Dear design team,

We rent walking aids to visitors at mountain resorts and long-distance trails, and we repair our fleet ourselves. We want a powered hip exoskeleton: worn round the waist, it helps both thighs swing and carries no body weight. We would take 2,000 a year.

Each hip needs 6 Nm steadily and 20 Nm for moments, with leg speeds up to 360 degrees per second. It should run 8 hours on a charge. We fly sets between sites, so the battery must stay under 100 Wh. Our lockers charge at 25.2 V and 1.5 A through 5.5 x 2.1 mm barrel plugs.

One unit must fit whoever comes to the desk: hips 350 to 380 mm across over clothing, thighs 480 to 580 mm round. At its widest it must pass our 560 mm gates. It may weigh 3.2 kg at most. Assistance should cover 25 degrees back to 100 degrees forward. Sideways, the thigh needs 10 degrees inward and 25 outward. With the power off, the legs must swing freely, because people sit down on chairlifts.

Expect sweat, light rain and 35 °C summer days. Surfaces toward the body must stay within 43 °C, the all-day contact limit of ISO 13732-1. Either hand must be able to stop the drives, and so must a broken wire.

Whatever touches the wearer should come off for washing. Our technicians have hand tools and a bench, and a wearing part should not cost us a whole unit.

We can pay about 1,100 euros a set. The maker we have in mind is a mid-sized builder of mobility equipment with sewing, machining, welding and electronics assembly in house, and regular suppliers for castings, forgings, mouldings, composites, sheet metal, extrusions, gears and coatings.

Kind regards,
Fleet manager

# The design

**What 20 Nm does to a waist frame**

The cuff sits 226 mm below the hip axis, so 20 Nm becomes 20 / 0.226 = 88 N on the thigh. That force also acts about 300 mm below the frame and 133 mm inboard of the arm. The frame therefore sees 88 x 0.30 = 26 Nm of twist and 12 Nm of sideways bending.

That is for a hanging leg. With the thigh swung 15 degrees inward, the cuff sits only 190 mm below the axis and pushes with 105 N. If the thigh is also raised about 70 degrees, the twist at the back reaches 20 + 105 x 0.20 = 41 Nm.

At the widest hip setting the gate leaves (560 - 385) / 2 = 87 mm a side for drive, cover and padding. This limit shapes the whole drive.

**Main choices**

| Choice | Taken | Rejected, and why |
|---|---|---|
| Hip drive | Flat outer-rotor motor, one planetary stage inside its stator | In-line gearmotor, about 100 mm long: 385 + 200 = 585 mm, too wide. No gear: more than nine 10 mm motor stacks a side, over 565 mm in all and 1.3 kg a side |
| Width | Arms slide in a rear housing | Several frame sizes: more stock for the fleet. Arms hinged at the back: 17 mm at the end of a 190 mm arm turns the hip axis 5 degrees out of line |
| Arm | Metal core in a moulded cover | Carbon arm: lighter, but laying up 4,000 a year doesn't suit the price |
| Battery | Six cells in series | Twelve cells: 125 Wh, over the flight limit |

**A gear inside the motor**

The motor gives 0.22 Nm/A. At 10 A and 95% efficiency, 2.2 x 9.67 x 0.95 = 20.2 Nm; at 3 A it is 6.1 Nm. A 9-tooth sun, three 34-tooth planets and a 78-tooth ring give the 9.67. The ring gear is 43.8 mm across and lies within the stator's 47 mm bore.

At 360 degrees per second the motor generates 60.7 rad/s x 0.22 = 13.4 V. With 3 A through about 1.5 ohm it needs 17.9 V of the pack's 21.6 V. At 10 A it would need 28 V. The winding alone then takes 10² x 1.5 = 150 W, which is all that the harness brings at its 7 A peak, so full torque is available only near standstill, and above 150 / 7 = 21.4 V.

Two thin bearings, 16.2 mm apart, carry the output. With the leg straight, the cuff force loads them with about 780 and 690 N at the peak; with the thigh fully inward, with about 1,200 and 1,100 N. There is no brake, and the single stage lets the leg drive the motor backward when the power is off.

**Carrying the twist through a slide**

Each arm core is 8 mm 7075 plate. Under the keys it is 16.5 mm high, and the two bendings add to 72 + 67 = about 140 MPa with the leg straight, and to about 185 MPa with the thigh fully inward. With the leg straight I estimate up to 235 MPa at notches and screw holes. That is close to the yield of 6061, so I use 7075. The worst twist may bring 235 x 41 / 26 = about 370 MPa there, against a yield of about 500.

The core ends in a 20 x 7.6 mm tongue. A deep collar takes the 26 Nm as two forces about 16 mm apart, 1,600 N each, and the worst 41 Nm as 2,600 N each. On 6 x 9.5 mm bearing strips that averages up to 45 MPa, and the strips bear 250. The play is 0.03 mm a side, which lets the cuff move about 0.9 mm each way. Shims take up wear, so worn strips don't cost an arm.

A sprung catch drops into notches 6 mm apart. The travel is 18 mm a side.

The 6 mm spine joins both slides. Its 31 mm waist sees 62 MPa of shear from 20 Nm, 80 MPa from 26 Nm and 127 MPa from the worst 41 Nm.

**Following the thigh**

Below each drive a free hinge lets the lever swing 15 degrees in and 30 out. The 5 mm blade rolls a quarter turn round the thigh to a cuff that tilts 15 degrees each way. The leg sets both joints, so neither needs a motor.

At the narrowest setting the cuff shells stand about 40 mm apart. A thigh that swings 10 degrees inward brings the lower corner of its shell 34 mm nearer to the other, and 3 mm a side are kept for the strap round the shell's edge and its closing. With each cuff 18 mm further in, only 4 mm would be left, and the shells would meet first.

**Heat next to the body**

A steady 6 Nm puts 3² x 1.5 = 13.5 W into a winding. Pads lead the heat from the black drive housing into the outer dome. The bright plate faces the wearer. I estimate 0.55 W/K when walking and 0.38 in still air, so the drive runs 25 or 36 K above the air. The controller cuts the torque back when the body-side cover reaches 43 °C.

**Materials and processes at 2,000 sets**

| Pieces | Material | Process, and what it asks |
|---|---|---|
| Spine, arm cores | 7075-T6 | Laser-cut, bent or rolled to large radii; slide faces milled afterwards |
| Slide collars; slide guides | 7075-T6; 6061-T6 | Sawn and milled channels |
| Carrier, its cap, rotor hub | 7075-T6 | Turned; bearing seats cut together where possible |
| Drive plate | 6061-T6 | Turned; main seats in one chucking |
| Drive housing, yoke | A380 | Die cast with draft; fits, joint faces and threads are machined |
| Gears | 16MnCr5 | Hobbed or broached, thin case |
| Levers | 6061-T6 | Laser-cut, rolled, coated |
| Lever roots, catch blocks | 6061-T6 | Sawn extrusion, then machined |
| Arm and rear covers | PC-ABS, V0 round the battery | Moulded, 2 mm walls, draft |
| Thigh shells, lever tips | PA6-GF30 | Moulded; pin holes drilled in line |
| Key pads | TPU | Moulded in one piece |
| Belt and cuffs | Fabric and foam | Die-cut or hot-cut, sewn; the lumbar pad is pressed in a warm mould |

Motor, bearings, cells, buckles, bearing strip and fasteners are bought.

**Power, wires and the stop**

Six 3.6 V, 2.9 Ah cells give 63 Wh and suit the 25.2 V lockers. One harness a side runs inside the arm, with waves as slack for the slide. No cable crosses the hip joint.

The motor's encoder repeats every 37 degrees of hip, so a second sensor reads the hip itself at start-up. The stop loop passes through a key on each arm. A press or a break opens the supply to both drives.

A broken sensor, data or motor wire would leave that loop whole. Each drive board therefore reports to the main board every 5 ms that it reads its sensors, and that no phase stays dead while current is asked of it. One bad report, or three missing ones, and the main board opens the supply to both drives.

**Building and repairing it**

The drive is built up on its plate, then joined to the core and enclosed. The arms slide into the spine, and the stop pins and catches follow. The battery closes the rear, then levers and cloth go on.

The belt's loops slip through slits in their hangers. The hip pads and the foam liners of the cuff shells peel off hook-and-loop tape, since bonded foam could only be wiped. A clip and a pin release each lever. The pod cap lifts to reach the drive board. The battery comes out behind six screws, but its case is bonded, so it is replaced whole. Pod seams are closed with sealant that a blade can part.

**Check against the brief**

| Target | Verdict |
|---|---|
| 20 Nm peak | The motor gives it near standstill while the pack holds 21.4 V. Missed below that, as 18 V x 7 A = 126 W allow 9.2 A, or 18.5 Nm: harness, 15 A fuse and cells must be sized for 150 / 18 = 8.3 A a side. Missed at speed. Missed too with the thigh inward, where the lug is too weak for it; to be tested |
| 6 Nm steady, 360 degrees per second | Motor meets it while the pack gives 18 V. Missed thermally in still air at 25 °C (cover about 44 °C) and on 35 °C days, where torque is cut back |
| 43 °C toward the body | Not shown on the cover: the cut-back starts only at 43 °C. It must start lower, by the sensor's error and the lag, which have to be worked out. The yoke's metal beside its foam pad has no sensor and may run hotter; to be tested |
| 8 hours | Missed at 6 Nm peaks, about 2.5 hours. The lowest level may average 62.6 / 8 = 7.8 W; to be tested |
| Under 100 Wh; locker charging | Met: 63 Wh, 25.2 V, matching socket. To fly, the pack must still pass the UN 38.3 tests |
| Hips 350 to 380 mm | Met: 350 to 385 mm between the hip pads, with no slack at the narrow end |
| Thighs 480 to 580 mm | Designed for 470 to 590 mm; to be tested on wearers |
| 560 mm gate | Met: 498 mm over the pods at the widest setting |
| 3.2 kg | Design mass 2.5 kg; my sum of the groups is nearer 2.9 kg. To be weighed |
| Assisted range | Met: 30 degrees back to 120 forward |
| Sideways swing | Outward met: 30 degrees. For 10 inward, one leg needs 34 + 6 = 40 mm, all that lies between the cuff shells at the narrowest setting: the straps' closing must keep within its 3 mm a side, or the shells become narrower. Both legs inward at once need 2 x 34 + 6 = 74 mm. The widest setting gives about 40 + 35 = 75; missed at the others, unless one leg is ahead of the other |
| Free when off | No brake; drag to be tested |
| Sweat and light rain | Sealed pods, coated boards, drained housing; to be tested |
| Stop from either hand or a broken wire | Designed in, for the wires of the stop loop, the sensors, the data and the motors; to be tested |
| Washing | Met for the belt, the hip pads and the foam liners of the cuff shells. Cuffs missed: they are sewn to their shells, so the tilt pin or the lever must come out first |
| Repair with hand tools | Met for levers, slide shims and battery case. New slide strips must be bonded in round a gauge, and single cells can't be changed. Missed for the drive's gears and bearings, which are pressed and bonded in: pullers and a jig have to be designed, or whole drives stocked |
| 2,000 a year | Processes suit it |
| 1,100 euros | Not costed; a priced parts list is due before release. Plate cores, die castings and a bought motor serve it |

The weakest piece is the cast lug that joins drive and arm: I estimate 140 MPa at the peak with the leg straight, against a yield of 160. A thigh swung inward raises the sideways bending, which strains the thin lug most, from 12 to 105 x 0.188 = 20 Nm. That may bring 140 x 20 / 12 = about 230 MPa, far past the yield, so the lug needs an early load test. The cuff may give 17 to 20 mm at the peak, and about 33 mm with the thigh raised and the frame wide. The sun's teeth see about 1,500 MPa of contact stress, acceptable for moments only. The hip has no hard stop, so its driven limits depend on the controller.

None of the following is in the model yet; 1 to 3 hold up its release.

1. Thicken the cast lug, which adds weight. For the inward thigh and a margin of 1.5 it needs about 6 x √(230 x 1.5 / 160) = 9 mm; the harness lies right on it, so a new way for the harness and the dome's room have to be worked out.
2. Give the hip hard stops at 30 degrees back and 120 forward; the forward one must release for stowing.
3. Extend the hip pads over all the yoke's metal toward the wearer. Over the fork, which stands as far in as the pads do now, only (385 - 380) / 2 = about 2 mm is free: foam without tape, to be tested against the 43 °C.
4. Close the cuff straps round their shells with hook-and-loop; the length of lap that holds the peak force has to be worked out.
5. Ask the buyer: Is less torque enough at speed, in still air and on 35 °C days? A second motor stack a side adds 0.3 kg, which with the thicker lug takes 2.9 kg past the 3.2 kg limit, and 20 Nm at full speed would still need 132 + 75 = 207 W a side, more than the harness's 150. Is the lowest level enough for 8 hours, as 6 Nm peaks take 63 / 2.5 x 8 = 200 Wh? May one leg be ahead when both swing inward?

design.py (build123d, millimetres) builds the pieces and their assembly, and ends with product, the parts list, where each made piece names the folder of its shop programs. Its other words: bodies: what moves as one, the first standing still; joins: how the copies of a body hold; joints: a tree, each at 0 in the pose drawn; stops: copies that meet at the end of a range; couples: gears, screws, belts and cables; springs: their two ends; cables: drawn only; order: each copy with the way it comes from, and how far; show: about six seconds of the product at work; stands: false if it is held, hung or bolted down; slings: cloth or cord fast to two bodies; yearly: how many are made in a year; spec: the ratings, loads, sizes and flows of such a product; drives: what moves each axis; tools: tool points with their payload; tolerances: datums, sizes and fits that matter, by piece. Part 1 of 4:

FILE: design.py
"""Powered hip exoskeleton, stowed on its pods: rear housing, two sliding arms, two planetary hip drives, thigh levers, cuffs and belt."""
import functools
import math
from bisect import bisect
from itertools import accumulate

from build123d import *


LEFT, RIGHT = -1, 1
SIDES = (LEFT, RIGHT)
NAME = {LEFT: "Left", RIGHT: "Right"}
WALL, DRAFT = 2, 1.5
TIGHT, SNUG, LIGHT = 0.02, 0.01, 0.006  # interference of dowels and large outer rings (N7), of the other bearing rings (k5, K7), and of the rotor's journal (k5)
BOND = 0.02  # play of a seat that is closed with retaining compound
ABOVE = (Align.CENTER, Align.CENTER, Align.MIN)

# Pose. The frame's origin is the middle of the hip axis; x is the wearer's down, y the right, z the back.
POD_R = 45
LEAN = 4
LEVER_DROP = 22
STOWED = 180 - LEVER_DROP - LEAN  # hip flexion when it is stowed
EXTENSION, FLEXION = 30, 157
ADDUCTION, ABDUCTION, CUFF_TILT = 15, 30, 15

# Arm. Its centre line runs straight back from the pod, then through two arcs into the tail, which slides in the rear housing.
ARM_Y, ARM_STRAIGHT, ARM_BETWEEN = 204, 47, 8
FLARE_R, FLARE, CORNER_R, CORNER = 234, 14, 94, 61
SLIDE_ANGLE = 90 - FLARE - CORNER
ARM_TOP, ARM_BOTTOM, ARM_HALF = -86, -60, 9
ARM_MID = (ARM_TOP + ARM_BOTTOM) / 2
SEAM, ARM_DRAFT, TAIL_L = -6, 3.5, 19.5
SEAM_LIP, SEAM_GAP, LAND_W, LAND_FROM, DAM_AT, DAM_L = 1.3, 0.1, 10, 122, 83, 5  # the gap is for sealant
POD_CROWN, POD_FULL, COVER_CROWN, COVER_FULL = 46, 2.4, 8.5, 5
POD_ROWS = (0, -9, -18, -25)
NECK_ROWS = [  # front edge x, along; rear edge x, along; crown and fullness of the shell; crown of the cover
    (-34, -31.8, -31.5, 32.3, 37, 2.3, 8.3), (-44, -25.8, -37.5, 27, 30, 2.4, 7.6), (-56, -18, -43.5, 25, 23, 3, 6), (-67, -10.5, -49, 27, 19, 3.8, 4.4),
    (-75.5, -3.5, -52.5, 32, 16.8, 4.4, 3.5), (-81, 6, -55, 39, 15.8, 4.8, 3.1), (-84, 21, -57.3, 48, 15.2, 4.6, 3), (-85.4, 40, -59, 59, 15, 4.2, 3), (-85.9, 62, -60, 72, 15, 4, 3)]
ARM_FULL = 4
RING_D, RING_W, RING_SEAT, RING_H, CAP_H = 72, 3.5, 228.5, 2.7, 2.8
CAP_R = RING_D / 2 - RING_W - 0.25
LEDGE_D, LEDGE_T, CAP_TAPE_T = 58, 1.8, 0.5
KEY_AT, KEY_L, KEY_W, KEY_OUT, KEY_PITCH = 60, 33, 8.4, -0.4, 17
KEY_D, LONG_KEY_L, LONG_KEY_AT, KEY_RIM, CROSS_SEAM_AT, CROSS_SEAM = 6.2, 11, -9.3, (0.6, 0.3), 80, (0.8, 0.3)  # rim and seam: width, height
KEY_BOARD, KEY_SEAT, SWITCH_H = (36, 9.4, 1), -79.5, 2
ARM_SCREWS, ARM_SCREW_SUNK = [(-45, -15.5), (-74, 29), (-75, 113)], 1.5  # x, along the arm
DOME_SCREW_R, DOME_ANGLES, DOME_SEAT = 32.8, (80, 180, 280), 32.5  # under the cap, into the drive's housing
COVER_SCREW_R, COVER_HOLE, YOKE_SEAL = 29, 39, (39.4, 43.8, 1.5)  # the seal: hole, outside, thickness
CORE_T, CORE_H, CORE_OUT, CORE_END_R, CORE_BLEND = 8, 20, 1.5, 42, 40
SKIM, SKIM_FROM, TONGUE_FROM, TONGUE_L, TONGUE_LEAD, THIN_FROM, THIN_T, THIN_SLOPE = 0.2, 4, 14, 87, 0.5, 48.5, 4.6, 30
CORE_TOP, CORE_BOTTOM, CORE_IN, TONGUE_T = ARM_MID - CORE_H / 2, ARM_MID + CORE_H / 2, CORE_OUT - CORE_T, CORE_T - 2 * SKIM

# Rear housing and width slides: x, the way in along the tail, and the way out from its centre line.
HOUSE_TOP, HOUSE_BOTTOM, HOUSE_FRONT, HOUSE_SEAM, HOUSE_BACK, HOUSE_END = -94, -44, -15, 10, 25.5, 131  # full in the middle, over two rows of cells
BACK_R, FRONT_R, SHOULDER_R, LIP_H, END_SLOPE = 185, 365, 11, 1.5, 35
HOUSE_SCREWS = [(-48.7, 28, 205.5), (-48.7, 88, 190.5), (-88.4, 45.5, 196.5)]  # x, y, z where the bosses meet, on each side
SPINE_SCREW_X, SPINE_SCREW_Y, SPINE_SCREW_GRIP, MOUTH_GAP, DRAIN_Y, DRAIN_Z = (-78.5, -59), 20, 3.4, 1, 35.5, 196.5
TRAVEL, NOTCH_PITCH, NOTCH_W, NOTCH_DEEP, NOTCH_R = 18, 6, 3.4, 2, 1.25
PLAY, EDGE_PLAY, LINER_GLUE, SHIM = 0.03, 0.04, 0.04, (3.1, 6, 0.2)  # the play is a side; the shim: hole, outside, thickness
LINER_T, LINER_W, LINER_L, EDGE_LINER_W, PAD_LINER_L = 0.5, 6, 48, 4, 9.5
SPINE_T, SPINE_Z, SPINE_TOP, SPINE_WAIST, SPINE_BOTTOM, SPINE_R, SPINE_SKIM, SEAT_TO = 6, 194.8, -90.5, -84, -53, 36, 0.3, 72
SLIDE_SEAT = CORE_IN + SKIM - PLAY - LINER_T
SPINE_FACE, GUIDE_FOOT = SLIDE_SEAT + SPINE_SKIM, SLIDE_SEAT + SHIM[2]
COLLAR_FROM, COLLAR_L, COLLAR_WEB, HARNESS_WAY = 20.5, 9.5, 8, (5, 3.6)  # the way: width, depth
GUIDE_AT, GUIDE_L, GUIDE_LEG, GUIDE_WEB, GUIDE_SCREW = 62, 14, 6, 3, 13.5
COLLAR_AT, CHANNEL_W = COLLAR_FROM + COLLAR_L / 2, CORE_H + 2 * (EDGE_PLAY + LINER_T + LINER_GLUE)
COLLAR_H, GUIDE_H = (thick + 2 * (PLAY + LINER_T) - SHIM[2] for thick in (TONGUE_T, THIN_T))
STOP_D, STOP_L, STOP_AT, STOP_SLOT = 3, 10, 63, 3.3
CATCH_AT, CATCH_T, CATCH_PIVOT, CATCH_LIFT, CATCH_END, CATCH_UNDER, CATCH_SUNK = 18.5, 3, (-87, 16), 8, -67, 21.5, 0.5
BLOCK_L, BLOCK_LOW, BLOCK_BACK, FOOT_X, FOOT_W, FOOT_PITCH = 23, -65.7, 24.5, -52.4, 7.2, 14
CHEEK_NOTCH_X, CHEEK_NOTCH = -81.5, (3, 3, 2.5)  # width, length, depth
THUMB_FROM, THUMB_W, THUMB_DEEP = -78, 16, 3.5
SPRING_X, SPRING_L, SPRING_D, SPRING_WIRE, SPRING_FREE, SPRING_COILS, CATCH_BORE = -73, 10, 3, 0.5, 12.2, 11, 2.1  # 7 N as fitted
CELL_D, CELL_L, CELL_X, CELL_OUT, CELL_FROM, CELL_Z, TAB_T = 18.6, 65, (-81.4, -62.2), 13.5, 33.2, 217, 0.2  # 18650 cells at their largest (IEC 61960)
CELL_MID, RIB_Y, PACK_PAD = sum(CELL_X) / 2, (28, 52, 88), (30, 8, 2)
TRAY_T, TRAY_END, TRAY_RIDGE, TRAY_TUNNEL, CELL_SEAT = 1.2, 30.4, 9.2, 7.7, CELL_D + 0.1
PROTECTION, MODULE_PAD, MODULE_PAD_AT = (48, 20, 1), (46, 5, 0.5), 7.5  # on the two middle cells
PACK_PADS, OUT_PADS, TAP_PADS = (-21, 2.3), (2.4, -7), (22.4, 3.2)  # where the leads are soldered to it
MAIN_BOARD, MAIN_X, MAIN_Z, MAIN_HOLES = (84, 31, 1.6), -74.5, 197.8, (76, 23)
HARNESS_D, HARNESS_AT, HARNESS_X, HARNESS_OUT, PACK_PLUG_Y, CHARGE_PLUG_Y, PACK_LEAD_X = 3.6, 32, -69, 3.8, -15, 17, -49.6
CHARGE_LOOP, CHARGE_LOOP_R = (-55.4, 43, 199.4), 4  # where the charge leads' service loop turns
JACK_Z = 203  # 5.5 x 2.1 barrel socket

# Hip drive, along its axis from the output face outward
DRIVE_Y, LUG_ANGLE = 192, 4
MODULE, SUN_Z, PLANET_Z, RING_Z, SUN_SHIFT, BACKLASH = 0.5, 9, 34, 78, 0.5, 0.03
RATIO, EFFICIENCY, NM_PER_AMP, RATED_AMPS, PEAK_AMPS = 1 + RING_Z / SUN_Z, 0.95, 0.22, 3, 10
PLANET_CIRCLE = MODULE * (RING_Z - PLANET_Z) / 2
SUN_D, SUN_FROM, SUN_TO, SUN_LEAD = 5.75, 8.3, 24.3, 0.4
PLANET_FROM, PLANET_W, PIN_D, PIN_L, PIN_FROM, NEEDLE_D, THRUST_D, THRUST_T = 8.5, 8, 4, 24, -3.5, 8, 10, 0.25  # HK0408 drawn cups, as wide as the planets
PIN_DRILL, PIN_SPARE, REAMER_SHORT = 3.9, 0.7, 0.5  # the pins end in blind holes of cap and yoke, so they can't walk out
GEAR_FROM, GEAR_W, GEAR_D, GEAR_PLAY, GEAR_RELIEF = 8.2, 9, 43.8, 0.03, (20.4, 0.4)  # the relief under the planets' tips: radius, depth
GEAR_PIN_D, GEAR_PIN_L, GEAR_PIN_AT, GEAR_PIN_DEEP, GEAR_TURN, GEAR_SLOT = 2, 3, 9.7, 0.9, 30, (2.1, 3, 1)  # the slot: width, length, depth
OUTPUT_BEARING, CAP_BEARING = (30, 33, 42, 7), (35, 37.5, 44, 5)  # 6806 and 6707: bore, inner ring, outside, width
ROTOR_BEARING, SUN_BEARING = (8, 10.6, 16, 5), (3, 4.3, 7, 3)  # 688 and 683
ROTOR_BEARING_AT, SUN_BEARING_AT = 17.6, 5.2
CAP_BEARING_AT = GEAR_FROM + GEAR_W
BOSS_TO = CAP_BEARING_AT + CAP_BEARING[3]
POST_TO, POCKET_D, POST_SCREW_R, YOKE_SCREW_R, CAP_TO = 16.8, 19, 13.3, 11.5, 23.2
PLATE_D, PLATE_FROM, PLATE_TO, PILOT_D, PILOT_DEEP, RIM_SCREW_R = 83, 3, 6, 72, 1.5, 38.2
STATOR_BORE, STATOR_D, STACK_FROM, STACK, COIL_OVER, TEETH, BOSS_D, GLUE_GAP = 47, 64, 11, 10, 2.5, 18, 49, 0.04
AIR_GAP, MAGNET_T, ROTOR_D, ROTOR_FROM, ROTOR_TO, POLES = 0.3, 1.3, 69.6, 10, 25, 20
ROTOR_BORE = STATOR_D + 2 * (AIR_GAP + MAGNET_T)
DISC_FROM, DISC_TO, MAGNET_D, MAGNET_H, MAGNET_AT = 23.9, 25.8, 6, 2.5, 25.8
LID_FROM, LID_TO, CUP_R, LUG_T, EAR_TO = 26.4, 28.4, 37.4, 6, 17
LUG_FROM = ARM_Y + CORE_OUT - DRIVE_Y
LUG_TO = LUG_FROM + LUG_T
HAUNCH, HAUNCH_FOOT, HAUNCH_R = 2.8, 0.6, (1.5, 4)  # how far it stands off the cup at the lug and at the rim; its fillets under and over the lug
HEAT_PAD_ANGLES, HEAT_PAD_ARC, HEAT_PAD = (84, 172, 223, 274), 48, [(18, 43.6), (25, 41.6)]  # its edges: z, and radius before the dome squeezes it
RIM_THREAD, RIM_DRILL = 8, 9
LUG_HOLES, LUG_DOWELS, LUG_R, DOWEL_D = [(49, -9), (49, 9), (62, 0)], [(57.5, -8), (57.5, 8)], 6, 4
DRIVE_BOARD_D, DRIVE_BOARD_AT, DRIVE_BOARD_T, BOARD_SCREW_R, BOARD_FLAT = 59, 30.5, 1.2, 26, 19
HARNESS_PLUG_Y, KEY_PLUG_Y, MOTOR_PLUG, ANGLE_PLUG = -2, 14.2, (-6.5, 19.2), (6.3, 5.4)
ANGLE_RING, ANGLE_BOARD, ANGLE_LEAD, LEAD_HOLE = (33, 38, 3), (18, 8, 0.8), (31.5, 126), 6.5  # the ring: hole, outside, width; the lead's hole: radius, angle
ANGLE_BOARD_Y, ANGLE_SEAT = 29.2, 0.2
PLANET_ANGLES, POST_ANGLES, SIX_ANGLES = (0, 120, 240), (60, 180, 300), range(30, 360, 60)

# Lever: along the thigh, forward round it, and inward from the blade's outer face.
HINGE_AT, HINGE_DEEP, HINGE_D, EYE_R, EAR_R, EAR_W, ROOT_W, EYE_W, EYE_TO = 38, -9, 6, 6, 5.5, 6, 26, 25.4, 7
BUSH_D, BUSH_L, FLANGE_D, FLANGE_T, END_PLAY = 8, 7, 12, 1, 0.1
FORK_W, YOKE_D, YOKE_FACE, YOKE_CORES, HIP_PAD = EYE_W + 2 * FLANGE_T + END_PLAY, 46, -3.5, (14, 5.5), (30, 8)
SPUR_L, SILL_TOP, SILL_LOW = 10, -4, -8  # from the hinge pin
BLADE_T, BLADE_FACE, BLADE_FROM, ROLL_FROM, ROLL_R = 5, -5, 45.5, 32, 83
TIP_IN, TIP_W, TIP_END, CUFF_AT = 119, 28, 253, 226  # so far out that one thigh can swing 10 degrees inward at the narrowest setting
ROOT_SCREWS, ROOT_DOWELS = [(x, y) for x in (13.5, 30.5) for y in (-7.5, 7.5)], [(11.5, 0), (32.5, 0)]  # from the hinge pin
DOWEL_POSITION = 0.04  # the zone in which the axis of each of the root's dowel holes lies
TIP_OUT = ROLL_FROM + ROLL_R + BLADE_T
OVAL_L, OVAL_W, OVAL_PLAY, TIP_T = 34, 13, 0.25, 3
OVAL_SCREWS, TILT_DOWN, TILT_R, TILT_SEAT, TILT_BORE = 20, 7.5, 3.5, 2.95, 3.1
SHELL_L, SHELL_T, SHELL_FLAT, SHELL_R, SHELL_WRAP, SHELL_WING = 58, 3, 12, 36, 38, 15
BAR_L, BAR_W, BAR_RIB = 50, 4.3, 5.3  # the rib under each strap's bar
WEB_W, WEB_T, NARROW_W = 38, 1.2, 25  # webbing
SLIT_W, SOCKET_AT, SOCKET_H, BUCKLE_MOUTH = 2.4, -12, 9, 4.8  # the slit through which the belt's sewn loop is worked onto its hanger, and the cuff's buckle

# Belt and cuffs.
CLOTH_T, FOAM_T, TAPE_T, LUMBAR_T = 1.5, 5, 1.5, 12
PADDED_T = CLOTH_T + FOAM_T
HANGER_AT, HANGER_T, HANGER_SLOT, HANGER_SCREWS, HANGER_HOLE, HANGER_GAP = 96, 1.5, -91, (-70, 11), 2.9, 18
PAD_L, PAD_W, BAND_W, CORNER_TAB_AT = 206, 88, 20, 136
RIM_SEAM, SEAM_W, SEAM_DEEP, QUILT_Y, KEEPER_L, KEEPER_AT, PATCH_HOLE = 8, 2.5, 1.5, 32, 44, (96, 102), (2.5, 5)

FRAME = Location((0, 0, POD_R), (0, LEAN, 0))
sin, cos, tan = (lambda a, f=f: f(math.radians(a)) for f in (math.sin, math.cos, math.tan))


def polar(r, angle):
    return r * cos(angle), r * sin(angle)


def point(place, *xyz):
    return (place * Pos(*xyz)).position


def way(place, *xyz):
    return point(place, *xyz) - place.position


def on_arm(x, along, out=0.0):
    """A place on the right arm: its y is outward, its z runs along the centre line."""
    place, left = Pos(x, ARM_Y, 0), along
    for run, radius, angle in ((ARM_STRAIGHT, FLARE_R, FLARE), (ARM_BETWEEN, CORNER_R, CORNER)):
        straight = min(left, run)
        turn = min(math.degrees((left - straight) / radius), angle)
        place = place * Pos(0, -radius, straight) * Rot(turn, 0, 0) * Pos(0, radius, 0)
        left -= straight + math.radians(turn) * radius
    return place * Pos(0, out, left)


CORNER_FROM = ARM_STRAIGHT + math.radians(FLARE) * FLARE_R + ARM_BETWEEN
TAIL_FROM = CORNER_FROM + math.radians(CORNER) * CORNER_R
TAIL_Y, TAIL_Z = tuple(on_arm(0, TAIL_FROM).position)[1:]


def on_tail(side, x=0.0, inward=0.0, out=0.0):
    """A place on a width slide: its z points out of the back, its y along the slide."""
    return Location((0, side * TAIL_Y, TAIL_Z), (-side * SLIDE_ANGLE, 0, 0)) * Pos(x, -side * inward, out)


def on_axis(side, toward):
    """The output face of a drive: z outward along the hip axis, x that many degrees of flexion from the wearer's down."""
    return Location(Plane((0, side * DRIVE_Y, 0), x_dir=(cos(toward), 0, -sin(toward)), z_dir=(0, side, 0)))


def on_drive(side):
    return on_axis(side, 180 + LUG_ANGLE)


def on_hip(side):
    return on_axis(side, STOWED)


def on_tip(side):
    """The middle of the cuff on the blade's inner face: x along the thigh, z away from it."""
    return on_hip(side) * Pos(CUFF_AT, side * (TIP_OUT - BLADE_T), BLADE_FACE - TIP_IN) * Rot(-side * 90, 0, 0)


def on_keys(side):
    """The key board's seat on the arm core: x toward the back, z up."""
    spot = on_arm(KEY_SEAT, KEY_AT, KEY_OUT)
    flip = lambda v: Vector(v.X, side * v.Y, v.Z)
    return Location(Plane(flip(spot.position), x_dir=flip(way(spot, 0, 0, 1)), z_dir=(-1, 0, 0)))


# Shapes that several pieces are built from.
def outline(corners, plane=Plane.XY):
    """A face through corners (x, y) or (x, y, radius)."""
    points = [Vector(c[0], c[1]) for c in corners]
    spans = []
    for c, before, p, after in zip(corners, points[-1:] + points, points, points[1:] + points[:1]):
        if len(c) < 3:
            spans.append((p, None, p))
            continue
        a, b = (before - p).normalized(), (after - p).normalized()
        half = a.get_angle(b) / 2
        spans.append((p + a * (c[2] / tan(half)), p + (a + b).normalized() * (c[2] / sin(half) - c[2]), p + b * (c[2] / tan(half))))
    edges = []
    for (start, middle, end), (following, _, _) in zip(spans, spans[1:] + spans[:1]):
        edges += [Edge.make_three_point_arc(start, middle, end)] if middle is not None else []
        edges += [Edge.make_line(end, following)] if (following - end).length > 1e-6 else []
    face = Face(Wire(edges))
    return Location(plane) * (face if face.normal_at().Z > 0 else -face)


def turned(corners):
    """A solid of revolution about z through corners (radius, z)."""
    return Solid.revolve(outline(corners, Plane.XZ), 360, Axis.Z)


def rod(d, z0, z1, draft=0.0):
    """A cylinder along z, d across at z0; with draft it narrows toward z1."""
    end = d / 2 - abs(z1 - z0) * tan(draft)
    return turned([(0, z0), (d / 2, z0), (end, z1), (0, z1)])


def bore(d, z0, z1, mouth=0.0, point_angle=180):
    """A hole along z from its mouth at z0, countersunk to that diameter, with the drill's point beyond z1."""
    down = math.copysign(1, z1 - z0)
    lead = [(mouth / 2, z0), (d / 2, z0 + down * (mouth - d) / 2)] if mouth else [(d / 2, z0)]
    return turned([(0, z0), *lead, (d / 2, z1), (0, z1 + down * d / 2 * tan(90 - point_angle / 2))])


def oval(length, width, z0, z1, draft=0.0):
    """A round-ended bar along x, of these sizes at z0."""
    less = abs(z1 - z0) * tan(draft)
    faces = [outline([(i * (length / 2 - d), j * (width / 2 - d), width / 2 - d) for i, j in ((1, 1), (-1, 1), (-1, -1), (1, -1))], Plane.XY.offset(z)) for d, z in ((0, z0), (less, z1))]
    return Solid.make_loft([f.outer_wire() for f in faces], ruled=True)


def prism(corners, plane, start, end):
    return Solid.extrude(outline(corners, plane.offset(start)), plane.z_dir * (end - start))


def box_corners(x0, x1, width, radius=0.0):
    return [(x, y, radius)[:3 if radius else 2] for x, y in ((x0, -width / 2), (x1, -width / 2), (x1, width / 2), (x0, width / 2))]


def arch(a, b, up, crown, full, sink):
    """A section from a to b over its crown. full: 2 an ellipse, 5 nearly square. Its flanks lean by the draft and run on by sink below a and b."""
    across, middle, half = (b - a).normalized(), (a + b) / 2, (b - a).length / 2
    up = (up - across * up.dot(across)).normalized()
    lean = tan(ARM_DRAFT) * min(crown, 2 * ARM_HALF)
    rise = lambda k: abs(sin(k * 0.45)) ** (2 / full) if 0 < k < 400 else 0
    spot = lambda k: middle - across * ((half - lean * rise(k) * (1 - rise(k) / 2)) * math.copysign(abs(cos(k * 0.45)) ** (2 / full), 200 - k)) + up * (crown * rise(k))
    ways = [(up * crown + across * lean).normalized(), (across * lean - up * crown).normalized()]
    fine = [a - ways[0] * sink, *map(spot, range(401)), b + ways[1] * sink]
    run = [0, *accumulate((q - p).length * (1 + 1.5 * abs((q - p).normalized().dot(up))) for p, q in zip(fine, fine[1:]))]
    marks = [(bisect(run, s := run[-1] * k / 16) - 1, s) for k in range(1, 16)]
    points = [fine[0], *(fine[i] + (fine[i + 1] - fine[i]) * ((s - run[i]) / (run[i + 1] - run[i])) for i, s in marks), fine[-1]]
    step = (points[1] - points[0]).length
    return Wire([Edge.make_spline(points, [w * step for w in ways], parameters=list(range(17)), scale=False), Edge.make_line(fine[-1], fine[0])])


def arm_rows(wall, cover):
    """The sections of pod, neck and arm, each as front edge, rear edge, crown and fullness; with wall, those of the room inside."""
    r, top, full = POD_R - wall, (COVER_CROWN if cover else POD_CROWN) - wall, COVER_FULL if cover else POD_FULL
    pod = [(x, -math.sqrt(r * r - x * x), x, math.sqrt(r * r - x * x), top * (1 - (-x / r) ** full) ** (1 / full), full) for x in (k * r / POD_R for k in POD_ROWS)]
    crown = ARM_HALF + SEAM if cover else ARM_HALF - SEAM
    stations = [90, *(CORNER_FROM + (TAIL_FROM - CORNER_FROM) * k / 8 for k in range(9)), TAIL_FROM + 10, TAIL_FROM + 20, TAIL_FROM + TAIL_L + wall]
    rest = [(*row[:4], row[6], COVER_FULL) if cover else row[:6] for row in NECK_ROWS] + [(ARM_TOP, s, ARM_BOTTOM, s, crown, COVER_FULL if cover else ARM_FULL) for s in stations]
    rows = []
    for before, row, after in zip([[v * POD_R / r for v in pod[-1]]] + rest, rest, rest[1:] + rest[-1:]):
        front, rear = (Vector(after[i] - before[i], after[i + 1] - before[i + 1]) for i in (0, 2))
        slope = 2 * (after[4] - before[4]) / (front + rear).length
        front, rear = front.normalized() * wall, rear.normalized() * wall
        rows.append((row[0] + front.Y, row[1] - front.X, row[2] - rear.Y, row[3] + rear.X, row[4] - wall * math.hypot(1, slope), row[5]))
    return pod + rows


@functools.cache
def arm_body(wall=0.0, cover=False):
    """The right arm's shell or cover as one solid, reaching a little past the seam."""
    wires = []
    for xa, sa, xb, sb, crown, full in arm_rows(wall, cover):
        up = way(on_arm(0, (sa + sb) / 2), 0, -1 if cover else 1, 0)
        wires.append(arch(on_arm(xa, sa, SEAM).position, on_arm(xb, sb, SEAM).position, up, crown, full, 1.5 + wall / 2))
    half = Face(wires[0]).split(Plane.XY)
    return Solid.make_loft(wires).fuse(Solid.revolve(half, 180, Axis.Y))


@functools.cache
def inboard(out):
    """All that lies inboard of the right arm's centre line, moved out by that much."""
    spot = lambda s: on_arm(-150, s, out).position
    ends = (ARM_STRAIGHT, CORNER_FROM - ARM_BETWEEN), (CORNER_FROM, TAIL_FROM)
    first, last = spot(-100), spot(TAIL_FROM + 150)
    edges = [Edge.make_three_point_arc(spot(a), spot((a + b) / 2), spot(b)) for a, b in ends]
    runs = [(first, spot(ends[0][0])), (spot(ends[0][1]), spot(ends[1][0])), (spot(ends[1][1]), last), (last, Vector(-150, last.Y, first.Z)), (Vector(-150, last.Y, first.Z), first)]
    return Solid.extrude(Face(Wire(edges + [Edge.make_line(a, b) for a, b in runs])), (250, 0, 0))


def along_back(corners, radius, reach=HOUSE_END + 20):
    """A section (x, out) carried along both slides and the arc that joins them."""
    centre = TAIL_Z + TAIL_Y * tan(SLIDE_ANGLE) - radius / cos(SLIDE_ANGLE)
    section = Pos(0, 0, centre) * Rot(-SLIDE_ANGLE, 0, 0) * Pos(0, 0, radius) * outline(corners, Plane.XZ)
    wing = Solid.extrude(section, way(on_tail(RIGHT), 0, reach - radius * sin(SLIDE_ANGLE), 0))
    return Solid.revolve(section, 2 * SLIDE_ANGLE, Axis((0, 0, centre), (1, 0, 0))).fuse(wing, wing.mirror(Plane.XZ))


def allowance(angle, radius, thick):
    return math.radians(abs(angle)) * (radius + k_factor(radius, thick) * thick)


def k_factor(radius, thick):
    return 0.38 if radius <= thick else 0.43 if radius <= 3 * thick else 0.5


class Drape:
    """How a flat strip lies. It runs along its x from place, with its thickness toward z; a positive bend folds up."""

    def __init__(self, place, thick):
        self.place, self.thick = place, thick
        self.bends, self.places, self.line = [], [Location()], Location()

    @property
    def run(self):
        return self.line.position.X

    def turn(self, line, angle, radius, part=1.0):
        pivot = line * Pos(0, 0, self.thick + radius if angle > 0 else -radius)
        return pivot * Rot(0, -angle * part, 0) * pivot.inverse() * line * Pos(-allowance(angle, radius, self.thick) * part, 0, 0) * line.inverse()

    def bend(self, after, angle, radius, skew=0.0):
        """After a straight run, a bend whose line stands skew degrees off square."""
        line = Location((self.run + after, 0, 0), (0, 0, skew))
        self.bends.append((line, angle, radius))
        self.places.append(self.places[-1] * self.turn(line, angle, radius))
        self.line = Pos(self.run + after + allowance(angle, radius, self.thick) / cos(skew), 0, 0)
        return self

    def onto(self, origin, normal, radius):
        """The bend that lays the underside on that plane."""
        back = self.at(0).inverse()
        n, p = way(back, *normal).normalized(), point(back, *origin)
        angle = math.copysign(math.degrees(math.acos(n.Z)), -n.X)
        skew = math.degrees(math.atan(n.Y / n.X))
        return self.bend(n.dot(p) / n.X - (radius + self.thick * (angle > 0)) * tan(abs(angle) / 2) / cos(skew), angle, radius, skew)

    def layer(self, corners, offset, thick):
        """One ply of this strip, that far above its underside, with its blank: it is shorter inside a bend."""
        ply, shift, moved = Drape(self.place * Pos(0, 0, offset), thick), Vector(), [Vector(c[:2]) for c in corners]
        for line, angle, radius in self.bends:
            own, start, length = radius + (self.thick - offset - thick if angle > 0 else offset), line.position + shift, allowance(angle, radius, self.thick)
            ply.bend(start.X + start.Y * tan(line.orientation.Z) - ply.run, angle, own, line.orientation.Z)
            step = way(line, allowance(angle, own, thick) - length, 0, 0)
            shift += step
            moved = [p + step * min(max(point(line.inverse(), *c[:2], 0).X / length, 0), 1) for p, c in zip(moved, corners)]
        return ply, [(p.X, p.Y, *c[2:]) for p, c in zip(moved, corners)]

    def at(self, after, y=0.0, z=0.0):
        """A place on the last flat, so far behind the last bend."""
        return self.place * self.places[-1] * Pos(self.run + after, y, z)

    def on(self, flat, x, y=0.0, z=0.0):
        """The place of the blank's point x, y, which lies on that flat."""
        return self.place * self.places[flat] * Pos(x, y, z)

    def within(self, bend, part, y=0.0, z=0.0):
        """A place that far through a bend."""
        line, angle, radius = self.bends[bend]
        return self.place * self.places[bend] * self.turn(line, angle, radius, part) * line * Pos(allowance(angle, radius, self.thick) * part, y, z)

    def solid(self, corners):
        """The blank of that outline, bent, in the coordinates of its first flat."""
        blank, parts = outline(corners), []
        rest = blank
        for (line, angle, radius), place in zip(self.bends, self.places):
            length = allowance(angle, radius, self.thick)
            cut = lambda face, x, keep: face.split(Plane(line * Pos(x, 0, 0) * Rot(0, 90, 0)), keep)
            parts.append(place * Solid.extrude(cut(rest, 0, Keep.BOTTOM), (0, 0, self.thick)))
            zone = line.inverse() * cut(cut(rest, 0, Keep.TOP), length, Keep.BOTTOM)
            rest = cut(rest, length, Keep.TOP)
            marks = sorted({round(min(max(v.X, 0), length), 4) for v in zone.vertices()})
            marks = [0, *marks[1:-1], length]
            for a, b in zip(marks, marks[1:]):
                edges = [e for e in zone.edges() if min(v.X for v in e.vertices()) < (a + b) / 2 < max(v.X for v in e.vertices())]
                square = all(e.geom_type == GeomType.LINE and abs(e.tangent_at(0).Y) < 1e-9 for e in edges)
                steps = max(2, math.ceil(abs(angle) * (b - a) / length / 8))
                sections = []
                for x in (a + (b - a) * k / steps for k in range(steps + 1)):
                    low, high = sorted(height(e, x) for e in edges)
                    sections.append(place * self.turn(line, angle, radius, x / length) * line * Wire.make_polygon([(x, low, 0), (x, high, 0), (x, high, self.thick), (x, low, self.thick)]))
                axis = place * line * Pos(0, 0, self.thick + radius if angle > 0 else -radius)
                parts.append(Solid.revolve(Face(sections[0]), abs(angle) * (b - a) / length, Axis(axis.position, way(axis, 0, -angle, 0))) if square else Solid.make_loft(sections))
        parts.append(self.places[-1] * Solid.extrude(rest, (0, 0, self.thick)))
        return parts[0].fuse(*parts[1:], glue=True, tol=1e-4) if self.bends else parts[0]


def height(edge, x):
    """Where a line or an arc of a flat outline passes x."""
    a, b = edge @ 0, edge @ 1
    if edge.geom_type == GeomType.LINE:
        return a.Y + (b.Y - a.Y) * (x - a.X) / (b.X - a.X)
    centre = edge.arc_center
    return centre.Y + math.copysign(math.sqrt(max(edge.radius ** 2 - (x - centre.X) ** 2, 0)), (edge @ 0.5).Y - centre.Y)


def gear_flank(teeth, shift, root, tip, backlash, steps=5):
    """Radius and half angle of an involute tooth from root to tip, 20 degrees pressure angle."""
    base = MODULE * teeth / 2 * cos(20)
    involute = lambda r: math.degrees(math.sqrt((r / base) ** 2 - 1) - math.acos(base / r)) if r > base else 0
    half = math.degrees((math.pi / 2 + 2 * shift * tan(20) - backlash / MODULE) / teeth) + involute(MODULE * teeth / 2)
    start = max(root, base)
    return [(r, half - involute(r)) for r in [root] * (root < base) + [start + (tip - start) * (k / steps) ** 1.4 for k in range(steps + 1)]]


def gear_face(teeth, flank, first=0.0):
    """A spur gear's section with a tooth at the angle first."""
    edges = []
    for k in range(teeth):
        rise, fall, after = ([Vector(polar(r, first + 360 * j / teeth + turn * a)) for r, a in flank] for j, turn in ((k, -1), (k, 1), (k + 1, -1)))
        edges += [Edge.make_spline(rise), Edge.make_three_point_arc(rise[-1], polar(flank[-1][0], first + 360 * k / teeth), fall[-1]), Edge.make_spline(fall[::-1]),
                  Edge.make_three_point_arc(fall[0], polar(flank[0][0], first + 360 * (k + 0.5) / teeth), after[0])]
    return Face(Wire(edges))


# Arms and pods.
def screw_seat(x, along):
    """Where a cover screw's head bears; its z points to the wearer."""
    return Pos(on_arm(x, along, -ARM_HALF).position + Vector(0, ARM_SCREW_SUNK, 0)) * Rot(90, 0, 0)


def on_cover(side, along, off):
    """A place so far off the arm's cover: x down, y along the arm, z toward the wearer."""
    spot = on_arm(0, along, -ARM_HALF - off)
    flip = lambda v: Vector(v.X, side * v.Y, v.Z)
    return Location(Plane(flip(spot.position), x_dir=(1, 0, 0), z_dir=flip(way(spot, 0, -1, 0))))


def on_hanger(side):
    return on_cover(side, HANGER_AT, 0.2)


def hanger_screws(side):
    return [on_hanger(side) * Pos(HANGER_SCREWS[0], j * HANGER_SCREWS[1] / 2, HANGER_T) for j in (-1, 1)]


def hanger_blank():
    """Its bar is split, so that the belt's sewn loop comes off for washing."""
    wide, narrow, slot = NARROW_W / 2 + 4.5, HANGER_SCREWS[1] / 2 + 4.5, NARROW_W / 2 + 1.5
    half = [(HANGER_SLOT + 1.5, slot, 1.2), (HANGER_SLOT - 1.5, slot, 1.2), (HANGER_SLOT - 1.5, SLIT_W / 2, 1), (HANGER_SLOT - 4.5, SLIT_W / 2, 1),
            (HANGER_SLOT - 4.5, wide, 3), (ARM_TOP + 0.5, wide, 2), (ARM_TOP + 5, narrow, 3), (HANGER_SCREWS[0] + 4.5, narrow, 4)]
    return half + [(x, -y, r) for x, y, r in half[::-1]]


def make_belt_hanger():
    with BuildPart() as hanger:
        with BuildSketch():
            add(outline(hanger_blank()))
            with Locations([(HANGER_SCREWS[0], j * HANGER_SCREWS[1] / 2) for j in (-1, 1)]):
                Circle(HANGER_HOLE / 2, mode=Mode.SUBTRACT)
        extrude(amount=HANGER_T)
    return hanger.part


def key_window():
    return on_keys(RIGHT) * oval(KEY_L + 0.1, KEY_W + 0.1, 1.5, 30, -1)


def beside_keys(more=0.0):
    """Here lip and rebate are left out, so that the window's edge keeps its whole wall."""
    return on_keys(RIGHT) * prism(box_corners(-KEY_L / 2 - more, KEY_L / 2 + more, 2 * ARM_HALF), Plane.XY, 0, 10)


def cross_seam():
    """The line across the arm's top, behind the keys."""
    width, deep = CROSS_SEAM
    section = [(ARM_TOP - 2, -width), (ARM_TOP + deep, -width / 4), (ARM_TOP + deep, width / 4), (ARM_TOP - 2, width)]
    place = Pos(on_arm(ARM_TOP, CROSS_SEAM_AT, SEAM).position) * Rot(0, 0, -2 * ARM_DRAFT) * Pos(-ARM_TOP, 0, 0)
    return place * prism(section, Plane.XZ, -2 * ARM_HALF, -SEAM_LIP - 0.5)


def past_tail(early=0.0):
    """All that lies beyond the casing's open end."""
    return on_arm(ARM_MID, TAIL_FROM + TAIL_L - early) * prism(box_corners(-80, 160, 160), Plane.XY, 0, 160)


def arm_shell_bosses():
    """Three stand on the core or the cover, and three under the ledge on the drive's housing."""
    bosses = []
    for k, spot in enumerate(ARM_SCREWS):
        boss = screw_seat(*spot) * rod(4.4, 0, -32, -0.6) - screw_seat(*spot) * rod(1.98, 0, -13.6, 0.3)
        bosses.append((boss & arm_body(WALL / 2)) - inboard(CORE_OUT if k else SEAM))
    foot = Pos(DOME_SCREW_R + 2, 0) * oval(9, 5, DOME_SEAT, RING_SEAT - DRIVE_Y - 1, -3)
    return bosses + [on_drive(RIGHT) * Rot(0, 0, a) * foot & arm_body(WALL / 2) for a in DOME_ANGLES]


def dome_screw_holes():
    top = RING_SEAT - DRIVE_Y
    hole = turned([(0, top + 1), (2.35, top + 1), (2.3, top), (1.2, top - 1.1), (1.15, DOME_SEAT), (0, DOME_SEAT)])
    return [on_drive(RIGHT) * p * hole for p in ring_of(DOME_SCREW_R, DOME_ANGLES)]


def ring_ledge():
    """The seat of ring and cap."""
    inner, outer, under = LEDGE_D / 2, RING_D / 2 + 1.5, RING_SEAT - LEDGE_T
    return Rot(-90, 0, 0) * turned([(inner + 0.1, under), (outer, under), (outer + 0.3, RING_SEAT + 8), (inner - 0.15, RING_SEAT + 8)])


def ring_pocket():
    return Rot(-90, 0, 0) * rod(RING_D + 0.3, RING_SEAT, RING_SEAT + 30, -DRAFT)


def tooth_slot():
    return on_tail(RIGHT) * prism([(ARM_TOP - 1, SEAM - 2), (ARM_TOP + 4, SEAM - 2), (ARM_TOP + 4, -0.8), (ARM_TOP - 1, -0.8)], Plane.XZ, CATCH_AT - 2, TAIL_L + 5)


def make_arm_shell(side):
    """The cover's lip is bonded into its rebate except beside the keys, and three screws under the cap hold its dome on the drive."""
    skin, room, bosses = arm_body(), arm_body(WALL) - ring_ledge(), arm_shell_bosses()
    rebate = (arm_body(WALL / 2) & inboard(SEAM + SEAM_LIP + 2 * SEAM_GAP)) - beside_keys()
    with BuildPart() as shell:
        add(skin)
        add([room, inboard(SEAM)], mode=Mode.SUBTRACT)
        add(rebate, mode=Mode.SUBTRACT)
        add(bosses)
        add([ring_pocket(), *dome_screw_holes(), key_window(), cross_seam(), tooth_slot()], mode=Mode.SUBTRACT)
        if side == LEFT:
            mirror(about=Plane.XZ, mode=Mode.REPLACE)
    return shell.part


def pod_screw_seats():
    return [on_drive(RIGHT) * Pos(*polar(COVER_SCREW_R, a), -0.3) * Rot(180, 0, 0) for a in POST_ANGLES]


def cover_pad_seats():
    return [screw_seat(*spot) for spot in ARM_SCREWS] + [Pos(seat.position) * Rot(90, 0, 0) * Pos(0, 0, -WALL - HANGER_T) for seat in hanger_screws(RIGHT)]


def arm_cover_inside():
    """Pads behind the screw heads, which bear on the shell's boss, the core and the drive plate; the land that is bonded to the core through the corner; a seat for the angle board on either hand."""
    clip = arm_body(WALL / 2, True)
    pads = [(seat * rod(8, 7, -4, DRAFT) & clip) & inboard(CORE_IN if k else SEAM) for k, seat in enumerate(cover_pad_seats())]
    strip = Pos(0, 0, on_arm(0, LAND_FROM, CORE_IN).position.Z) * prism(box_corners(ARM_MID - LAND_W / 2, ARM_MID + LAND_W / 2, 600), Plane.XY, 0, 100)
    land = ((strip & inboard(CORE_IN - SEAM_GAP)) & clip) - past_tail()
    seat = Solid.extrude_taper(-outline(box_corners(-ANGLE_BOARD[0] / 2, ANGLE_BOARD[0] / 2, ANGLE_BOARD[1], 1), Plane.XY.offset(ANGLE_SEAT)), (0, 0, -1.5), -5)
    seats = [on_drive(RIGHT) * Pos(0, j * ANGLE_BOARD_Y) * seat for j in (-1, 1)]
    return [*pads, land, *seats, *(seat * rod(8.6, 0.9, -PLATE_FROM - 0.3, DRAFT) for seat in pod_screw_seats())]


def arm_cover_outside():
    """Counterbores and the hole for the yoke."""
    sink = lambda head, shank, deep: turned([(0, 9), (head / 2 + 0.3, 9), (head / 2, 0), (shank / 2 + 0.05, 0), (shank / 2, -deep), (0, -deep)])
    plain = [Pos(point(seat, 0, 0, -HANGER_T - 1.7)) * Rot(90, 0, 0) * rod(3.6, -3, 4, -1) for seat in hanger_screws(RIGHT)]
    return [*plain, *(screw_seat(*spot) * sink(4.8, 2.4, 2.5) for spot in ARM_SCREWS), *(seat * sink(5.6, 2.9, 4) for seat in pod_screw_seats()), on_drive(RIGHT) * rod(COVER_HOLE, 1, -6, -DRAFT)]


def make_arm_cover(side):
    skin, room, inside, outside = arm_body(0, True), arm_body(WALL, True), arm_cover_inside(), arm_cover_outside()
    lip = (arm_body(WALL / 2 + SEAM_GAP) & inboard(SEAM + SEAM_LIP)).cut(inboard(SEAM - 0.5), past_tail(), beside_keys(2 * SEAM_GAP))
    with BuildPart() as cover:
        add(skin)
        add(inboard(SEAM), mode=Mode.INTERSECT)
        add(lip)
        add(room, mode=Mode.SUBTRACT)
        add(inside)
        add(outside, mode=Mode.SUBTRACT)
        if side == LEFT:
            mirror(about=Plane.XZ, mode=Mode.REPLACE)
    return cover.part


def make_arm_sealant(side):
    """A dam round core and harness, which shuts keys and pod off from the arm's open end."""
    slab = on_arm(ARM_MID, DAM_AT) * prism(box_corners(-20, 20, 30), Plane.XY, -DAM_L / 2, DAM_L / 2)
    halves = [(slab & arm_body(WALL)) - inboard(SEAM), (slab & arm_body(WALL, True)) & inboard(SEAM)]
    core = core_drape(RIGHT).place * core_drape(RIGHT).solid(core_blank(RIGHT))
    with BuildPart() as dam:
        add(halves)
        add([core, on_arm(HARNESS_X, DAM_AT, HARNESS_OUT) * rod(HARNESS_D, -DAM_L, DAM_L)], mode=Mode.SUBTRACT)
        if side == LEFT:
            mirror(about=Plane.XZ, mode=Mode.REPLACE)
    return dam.part


def make_pod_ring():
    inner = RING_D / 2 - RING_W
    with BuildPart() as ring:
        with BuildSketch(Plane.XZ):
            add(outline([(inner, 0), (RING_D / 2, 0), (RING_D / 2 - 0.05, RING_H - 0.6, 0.8), (inner + 0.05, RING_H + 0.4, 0.5)]))
        revolve()
    return ring.part


CAP_FOOT, CAP_LEAD = LEDGE_D / 2 + 0.2, 0.4


def make_pod_cap():
    """The ring centres it, and its unbroken rim is bonded to the shell's ledge; a blade lifts it when the drive board is to be changed."""
    under = CAP_H - WALL
    with BuildPart() as cap:
        with BuildSketch(Plane.XZ):
            add(outline([(0, under), (CAP_FOOT - under, under), (CAP_FOOT, 0), (CAP_R - CAP_LEAD, 0), (CAP_R, CAP_LEAD), (CAP_R - 0.06, CAP_H, 0.8), (0, CAP_H)]))
        revolve()
    return cap.part


CAP_TAPE = (2 * CAP_FOOT, 2 * (CAP_R - CAP_LEAD), CAP_TAPE_T)


def make_flat_ring(hole, outside, thick):
    with BuildPart() as ring:
        with BuildSketch():
            Circle(outside / 2)
            Circle(hole / 2, mode=Mode.SUBTRACT)
        extrude(amount=thick)
    return ring.part


def make_cap_tape():
    """Acrylic foam, adhesive on both faces: it holds the pod cap and keeps the rain out."""
    return make_flat_ring(*CAP_TAPE)


def make_yoke_seal():
    """Closed-cell foam with a PTFE skin, stuck on the arm's cover; the yoke's disc squeezes it by a third."""
    return make_flat_ring(*YOKE_SEAL)


KEY_UNDER, KEY_TOP, KEY_WEB = KEY_BOARD[2] + SWITCH_H + 0.5, KEY_SEAT - ARM_TOP - 0.6, 0.4
KEYS = [(LONG_KEY_AT, LONG_KEY_L), (KEY_PITCH / 2, KEY_D)]  # middle and length of the front and the rear key


def key_shape(middle, length, more, z0, z1, draft):
    return Pos(middle, 0) * (oval(length + more, KEY_D + more, z0, z1, draft) if length > KEY_D else rod(KEY_D + more, z0, z1, draft))


def key_grooves():
    """A groove round each plunger leaves the thin web that gives; the lamp shines through a third web, between the keys."""
    web = KEY_TOP - KEY_WEB
    grooves = [key_shape(*key, 0.6, KEY_UNDER, web, 3) - Pos(end * KEY_PITCH / 2, 0) * rod(3, KEY_UNDER, KEY_TOP, -3) for end, key in zip((-1, 1), KEYS)]
    return [*grooves, rod(3, KEY_UNDER, web, 3)]


def make_key_pad():
    """A long and a round key inside a raised rim. It stands on the board by two posts, which set each plunger's gap over its switch."""
    grooves, (rim, proud) = key_grooves(), KEY_RIM
    with BuildPart() as pad:
        add(oval(KEY_L, KEY_W, KEY_UNDER, KEY_TOP + proud))
        add(oval(KEY_L - 2 * rim, KEY_W - 2 * rim, KEY_TOP + proud, KEY_TOP, 15), mode=Mode.SUBTRACT)
        for end, key in zip((-1, 1), KEYS):
            add(key_shape(*key, 0, KEY_TOP, KEY_TOP + 2 * proud, 25))
            add(Pos(end * KEY_PITCH / 2, 0, 0) * rod(3, KEY_UNDER, KEY_BOARD[2] + SWITCH_H + 0.25, 5))
            add(Pos(end * 2.5, 0, 0) * rod(1.8, KEY_UNDER, KEY_BOARD[2], 3))
        add(grooves, mode=Mode.SUBTRACT)
    return pad.part


def make_key_board():
    with BuildPart() as board:
        with BuildSketch():
            RectangleRounded(*KEY_BOARD[:2], 1)
        extrude(amount=KEY_BOARD[2])
    return board.part


def core_drape(side):
    start = Location(Plane((0, side * (ARM_Y + CORE_OUT), 0), x_dir=(0, 0, 1), z_dir=(0, -side, 0)))
    return Drape(start, CORE_T).bend(ARM_STRAIGHT, FLARE, FLARE_R + CORE_IN).bend(ARM_BETWEEN, CORNER, CORNER_R + CORE_IN)


def core_blank(side, stock=0.0):
    """From the end that lies on the drive's lug, past the key board's seat, to the tongue; stock is what the mill takes off the tongue's edges.
    Every step of its edges is a long blend; under the keys, where it is least, it has 42 MPa at the rated torque and 140 at the peak."""
    tail = core_drape(side).run
    lug = lambda r, across: (r * sin(LUG_ANGLE) + across * cos(LUG_ANGLE), -r * cos(LUG_ANGLE) + across * sin(LUG_ANGLE))
    seat_from, seat_to = (KEY_AT + k * (KEY_BOARD[0] / 2 + 4) for k in (-1, 1))
    edge = lambda x, more: [(tail + TONGUE_FROM - 3, x), (tail + TONGUE_FROM, x + more)] * bool(stock) + [(tail + TONGUE_L - 3, x + more), (tail + TONGUE_L, x - math.copysign(0.8, x - ARM_MID), 1)]
    corners = [(*lug(CORE_END_R, 15), 2), (*lug(CORE_END_R, -15), 2), (*lug(56, -15), 6), (3, -77, 10), (seat_from - 10, KEY_SEAT, CORE_BLEND), (seat_to, KEY_SEAT, CORE_BLEND), (seat_to + 17, CORE_TOP, CORE_BLEND),
               *edge(CORE_TOP, -stock), *edge(CORE_BOTTOM, stock)[::-1], (60, CORE_BOTTOM, CORE_BLEND), (21, -56.5, 14)]
    return [(c[0], -side * c[1], *c[2:]) for c in corners]


NOTCHES = [CATCH_AT + s for s in range(0, TRAVEL + 1, NOTCH_PITCH)]
THIN_FACE = CORE_T - SKIM - THIN_T  # under the core's outer face
THIN_TO = THIN_FROM + (THIN_FACE - SKIM) / tan(THIN_SLOPE)

def tongue_cuts(side):
    """Both faces are skimmed and bevelled at the tip. Beyond the collar's reach the tongue is thin, so that it twists with the spine; the notches have round corners against fatigue."""
    tail, across = core_drape(side).at(0), Pos(0, -side * ARM_MID)
    notch = lambda s: prism([(s + i * NOTCH_W / 2, -side * (CORE_TOP + deep), NOTCH_R) for i, deep in ((-1, -3), (-1, NOTCH_DEEP), (1, NOTCH_DEEP), (1, -3))], Plane.XY, -1, CORE_T + 1)
    end, inner = TONGUE_L + TONGUE_LEAD, CORE_T - SKIM
    outer_face = [(SKIM_FROM, -1), (SKIM_FROM, 0), (TONGUE_FROM, SKIM), (THIN_FROM, SKIM), (THIN_TO, THIN_FACE), (TONGUE_L - TONGUE_LEAD / tan(THIN_SLOPE), THIN_FACE), (end, THIN_FACE + TONGUE_LEAD * (1 + tan(THIN_SLOPE))), (end, -1)]
    inner_face = [(SKIM_FROM, CORE_T + 1), (SKIM_FROM, CORE_T), (TONGUE_FROM, inner), (TONGUE_L - TONGUE_LEAD, inner), (end, inner - 2 * TONGUE_LEAD), (end, CORE_T + 1)]
    faces = [across * prism(face, Plane.XZ, -CORE_H, CORE_H) for face in (outer_face, inner_face)]
    slot = across * Pos(STOP_AT + TRAVEL / 2, 0) * oval(TRAVEL + STOP_D, STOP_SLOT, -1, CORE_T + 1)
    return [core_drape(side).place.inverse() * tail * cut for cut in (*faces, slot, *map(notch, NOTCHES))]


def core_holes(side):
    """Each hole as its mouth, whose z points into the plate, with its diameter and countersink."""
    back = core_drape(side).place.inverse()
    on_lug = lambda x, y: back * on_drive(side) * Pos(x, y, LUG_FROM - CORE_T)
    lug = [(on_lug(*spot), 4.5, 9) for spot in LUG_HOLES] + [(on_lug(*spot), DOWEL_D + TIGHT, 0) for spot in LUG_DOWELS]
    seats = [screw_seat(*spot).position for spot in ARM_SCREWS[1:]]
    hanger = [(back * seat * Rot(180, 0, 0), 2.5, 0) for seat in hanger_screws(side)]
    return lug + hanger + [(back * Pos(p.X, side * p.Y, p.Z) * Rot(-side * 90, 0, 0), 2.6, 0) for p in seats]


def make_arm_core(side):
    plate, cuts = core_drape(side).solid(core_blank(side)), tongue_cuts(side)
    with BuildPart() as core:
        add(plate)
        add(cuts, mode=Mode.SUBTRACT)
        add([mouth * bore(d, 0, CORE_T + 6, sunk) for mouth, d, sunk in core_holes(side)], mode=Mode.SUBTRACT)
    return core.part


# Rear housing.
@functools.cache
def house_ends(wall):
    """What lies between the housing's end walls, which lean in from the seam."""
    seam = TAIL_Z + (TAIL_Y - HOUSE_END) * tan(SLIDE_ANGLE) + HOUSE_SEAM / cos(SLIDE_ANGLE)
    end, knee = HOUSE_END - wall, seam + 3.5 - wall * tan(END_SLOPE / 2)
    half = [(end - 60 * tan(3), seam - 60), (end, seam), (end - 0.2, knee, 8 - wall), (end - 60 * tan(END_SLOPE), knee + 60)]
    return prism(half + [(-c[0], *c[1:]) for c in half[::-1]], Plane.YZ, -120, -20)


@functools.cache
def before_seam(out=0.0):
    """All that lies in front of the housing's seam, moved out by that much."""
    return along_back([(-140, -90), (0, -90), (0, HOUSE_SEAM + out), (-140, HOUSE_SEAM + out)], BACK_R, 220)


@functools.cache
def rear_shell_body(wall=0.0):
    top, bottom, back, low = HOUSE_TOP + wall, HOUSE_BOTTOM - wall, HOUSE_BACK - wall, HOUSE_SEAM - 1 - wall
    lean = lambda out: (out - HOUSE_SEAM) * tan(DRAFT)
    knee = HOUSE_SEAM + 3.4 - 0.5 * wall
    section = [(top + lean(low), low), (bottom - lean(low), low), (bottom - lean(knee), knee, 4 - wall), (HOUSE_BOTTOM - 14 - 0.3 * wall, back, 16 - wall), (top + lean(back), back, SHOULDER_R - wall)]
    return along_back(section, BACK_R) & house_ends(wall)


@functools.cache
def rear_cover_body(wall=0.0):
    top, bottom, front, high = HOUSE_TOP + wall, HOUSE_BOTTOM - wall, HOUSE_FRONT + wall, HOUSE_SEAM + 10 + wall
    lean = lambda out: (HOUSE_SEAM + 3 - out) * tan(1)
    section = [(top + lean(front), front, 4 - wall), (bottom - lean(front), front, 4 - wall), (bottom - lean(high), high), (top + lean(high), high)]
    return along_back(section, FRONT_R) & house_ends(wall)


def block_notch(side, past=10):
    return on_tail(side) * prism([(HOUSE_TOP - 5, HOUSE_SEAM), (BLOCK_LOW + 0.5, HOUSE_SEAM), (BLOCK_LOW + 0.1, HOUSE_BACK + 5), (HOUSE_TOP - 5, HOUSE_BACK + 5)], Plane.XZ, -side * past, side * (CATCH_AT + BLOCK_L / 2 + 0.15))


def mouth(side):
    """The arm passes free of the housing, also when it is bent by the drive's peak torque."""
    top, bottom, low, high = ARM_TOP - MOUTH_GAP, ARM_BOTTOM + MOUTH_GAP, -ARM_HALF - MOUTH_GAP, HOUSE_SEAM + 5
    return on_tail(side) * prism([(top, low, 1.5), (bottom, low, 1.5), (bottom + 0.5, high), (top - 0.5, high)], Plane.XZ, -side * 10, side * 12)


def house_joints():
    """Where the bosses of cover and cell tray meet: four along the bottom edge, two along the top."""
    return [Pos(x, side * y, z) for side in SIDES for x, y, z in HOUSE_SCREWS]


def cell_places():
    """The minus end of each cell, z along it; the six run in series round the two rows."""
    places = []
    for x, run in zip(CELL_X, (1, -1)):
        ends = [on_tail(-run, x, CELL_FROM, CELL_OUT), Pos(x, -run * CELL_L / 2, CELL_Z), on_tail(run, x, CELL_FROM + CELL_L, CELL_OUT)]
        places += [end * Rot(-run * 90, 0, 0) for end in ends]
    return places


def make_rear_shell():
    """The back of the battery: its cradles keep the cells in the tray, whose rim is bonded into its rebate."""
    skin, room, clip = rear_shell_body(), rear_shell_body(WALL), rear_shell_body(WALL / 2)
    rebate = rear_shell_body(WALL / 2 - 0.1) & before_seam(LIP_H + 0.1)
    ribs = [prism([(side * y - 0.4, 180), (side * y + 0.4, 180), (side * y + 0.8, 232), (side * y - 0.8, 232)], Plane.YZ, HOUSE_TOP, HOUSE_BOTTOM) for side in SIDES for y in RIB_Y]
    seats = [place * rod(CELL_SEAT, 0, CELL_L) for place in cell_places()]
    lead_way = prism([(CELL_MID - 5, 180), (CELL_MID + 5, 180), (CELL_MID + 4, 240), (CELL_MID - 4, 240)], Plane.XZ, -HOUSE_END, HOUSE_END)
    cradles = [(rib & clip).cut(before_seam(5.5), lead_way, *seats) for rib in ribs]
    with BuildPart() as shell:
        add(skin)
        add([room, rebate, before_seam()], mode=Mode.SUBTRACT)
        add(cradles)
        add([block_notch(side) for side in SIDES], mode=Mode.SUBTRACT)
    return shell.part


MAIN_TOP = MAIN_Z + MAIN_BOARD[2]
BOARD_POSTS = [Pos(MAIN_X + i * MAIN_HOLES[1] / 2, j * MAIN_HOLES[0] / 2, MAIN_TOP) for i in (-1, 1) for j in (-1, 1)]


@functools.cache
def inside_tray(end):
    """All that lies further in than this on both slides."""
    edge = [tuple(on_tail(RIGHT, 0, end, out).position)[1:] for out in (-40, 60)]
    return prism(edge + [(-y, z) for y, z in edge[::-1]], Plane.YZ, -130, -10)


@functools.cache
def trough(wall, ridge):
    """Two rows of cell seats, grown by wall, with a ridge between them; it bends with the cells, at two mitres."""
    r, slope = CELL_SEAT / 2 + wall, 50
    floor, foot = CELL_OUT - r, r * tan(slope / 2)
    half = [(-r, HOUSE_BACK + 5), (-r, floor, r), (foot, floor, r), (foot + (ridge - floor) / tan(slope), ridge)]
    section = [(CELL_X[0] + c[0], *c[1:]) for c in half] + [(CELL_X[1] - c[0], *c[1:]) for c in half[::-1]]
    kink = TAIL_Y + (TAIL_Z + CELL_OUT / cos(SLIDE_ANGLE) - CELL_Z) / tan(SLIDE_ANGLE)
    mitres = {side: Plane((0, side * kink, CELL_Z), z_dir=(0, side * cos(SLIDE_ANGLE / 2), -sin(SLIDE_ANGLE / 2))) for side in SIDES}
    middle = (Pos(0, 0, CELL_Z - CELL_OUT) * prism(section, Plane.XZ, -CELL_L, CELL_L)).split(mitres[LEFT], Keep.BOTTOM).split(mitres[RIGHT], Keep.BOTTOM)
    wing = (on_tail(RIGHT) * prism(section, Plane.XZ, 0, TAIL_Y)).split(mitres[RIGHT], Keep.TOP)
    return middle.fuse(wing, wing.mirror(Plane.XZ))


def tray_bosses():
    return [p * rod(4.3, 0, 20, -1) & before_seam(LIP_H / 2) for p in house_joints() + BOARD_POSTS]
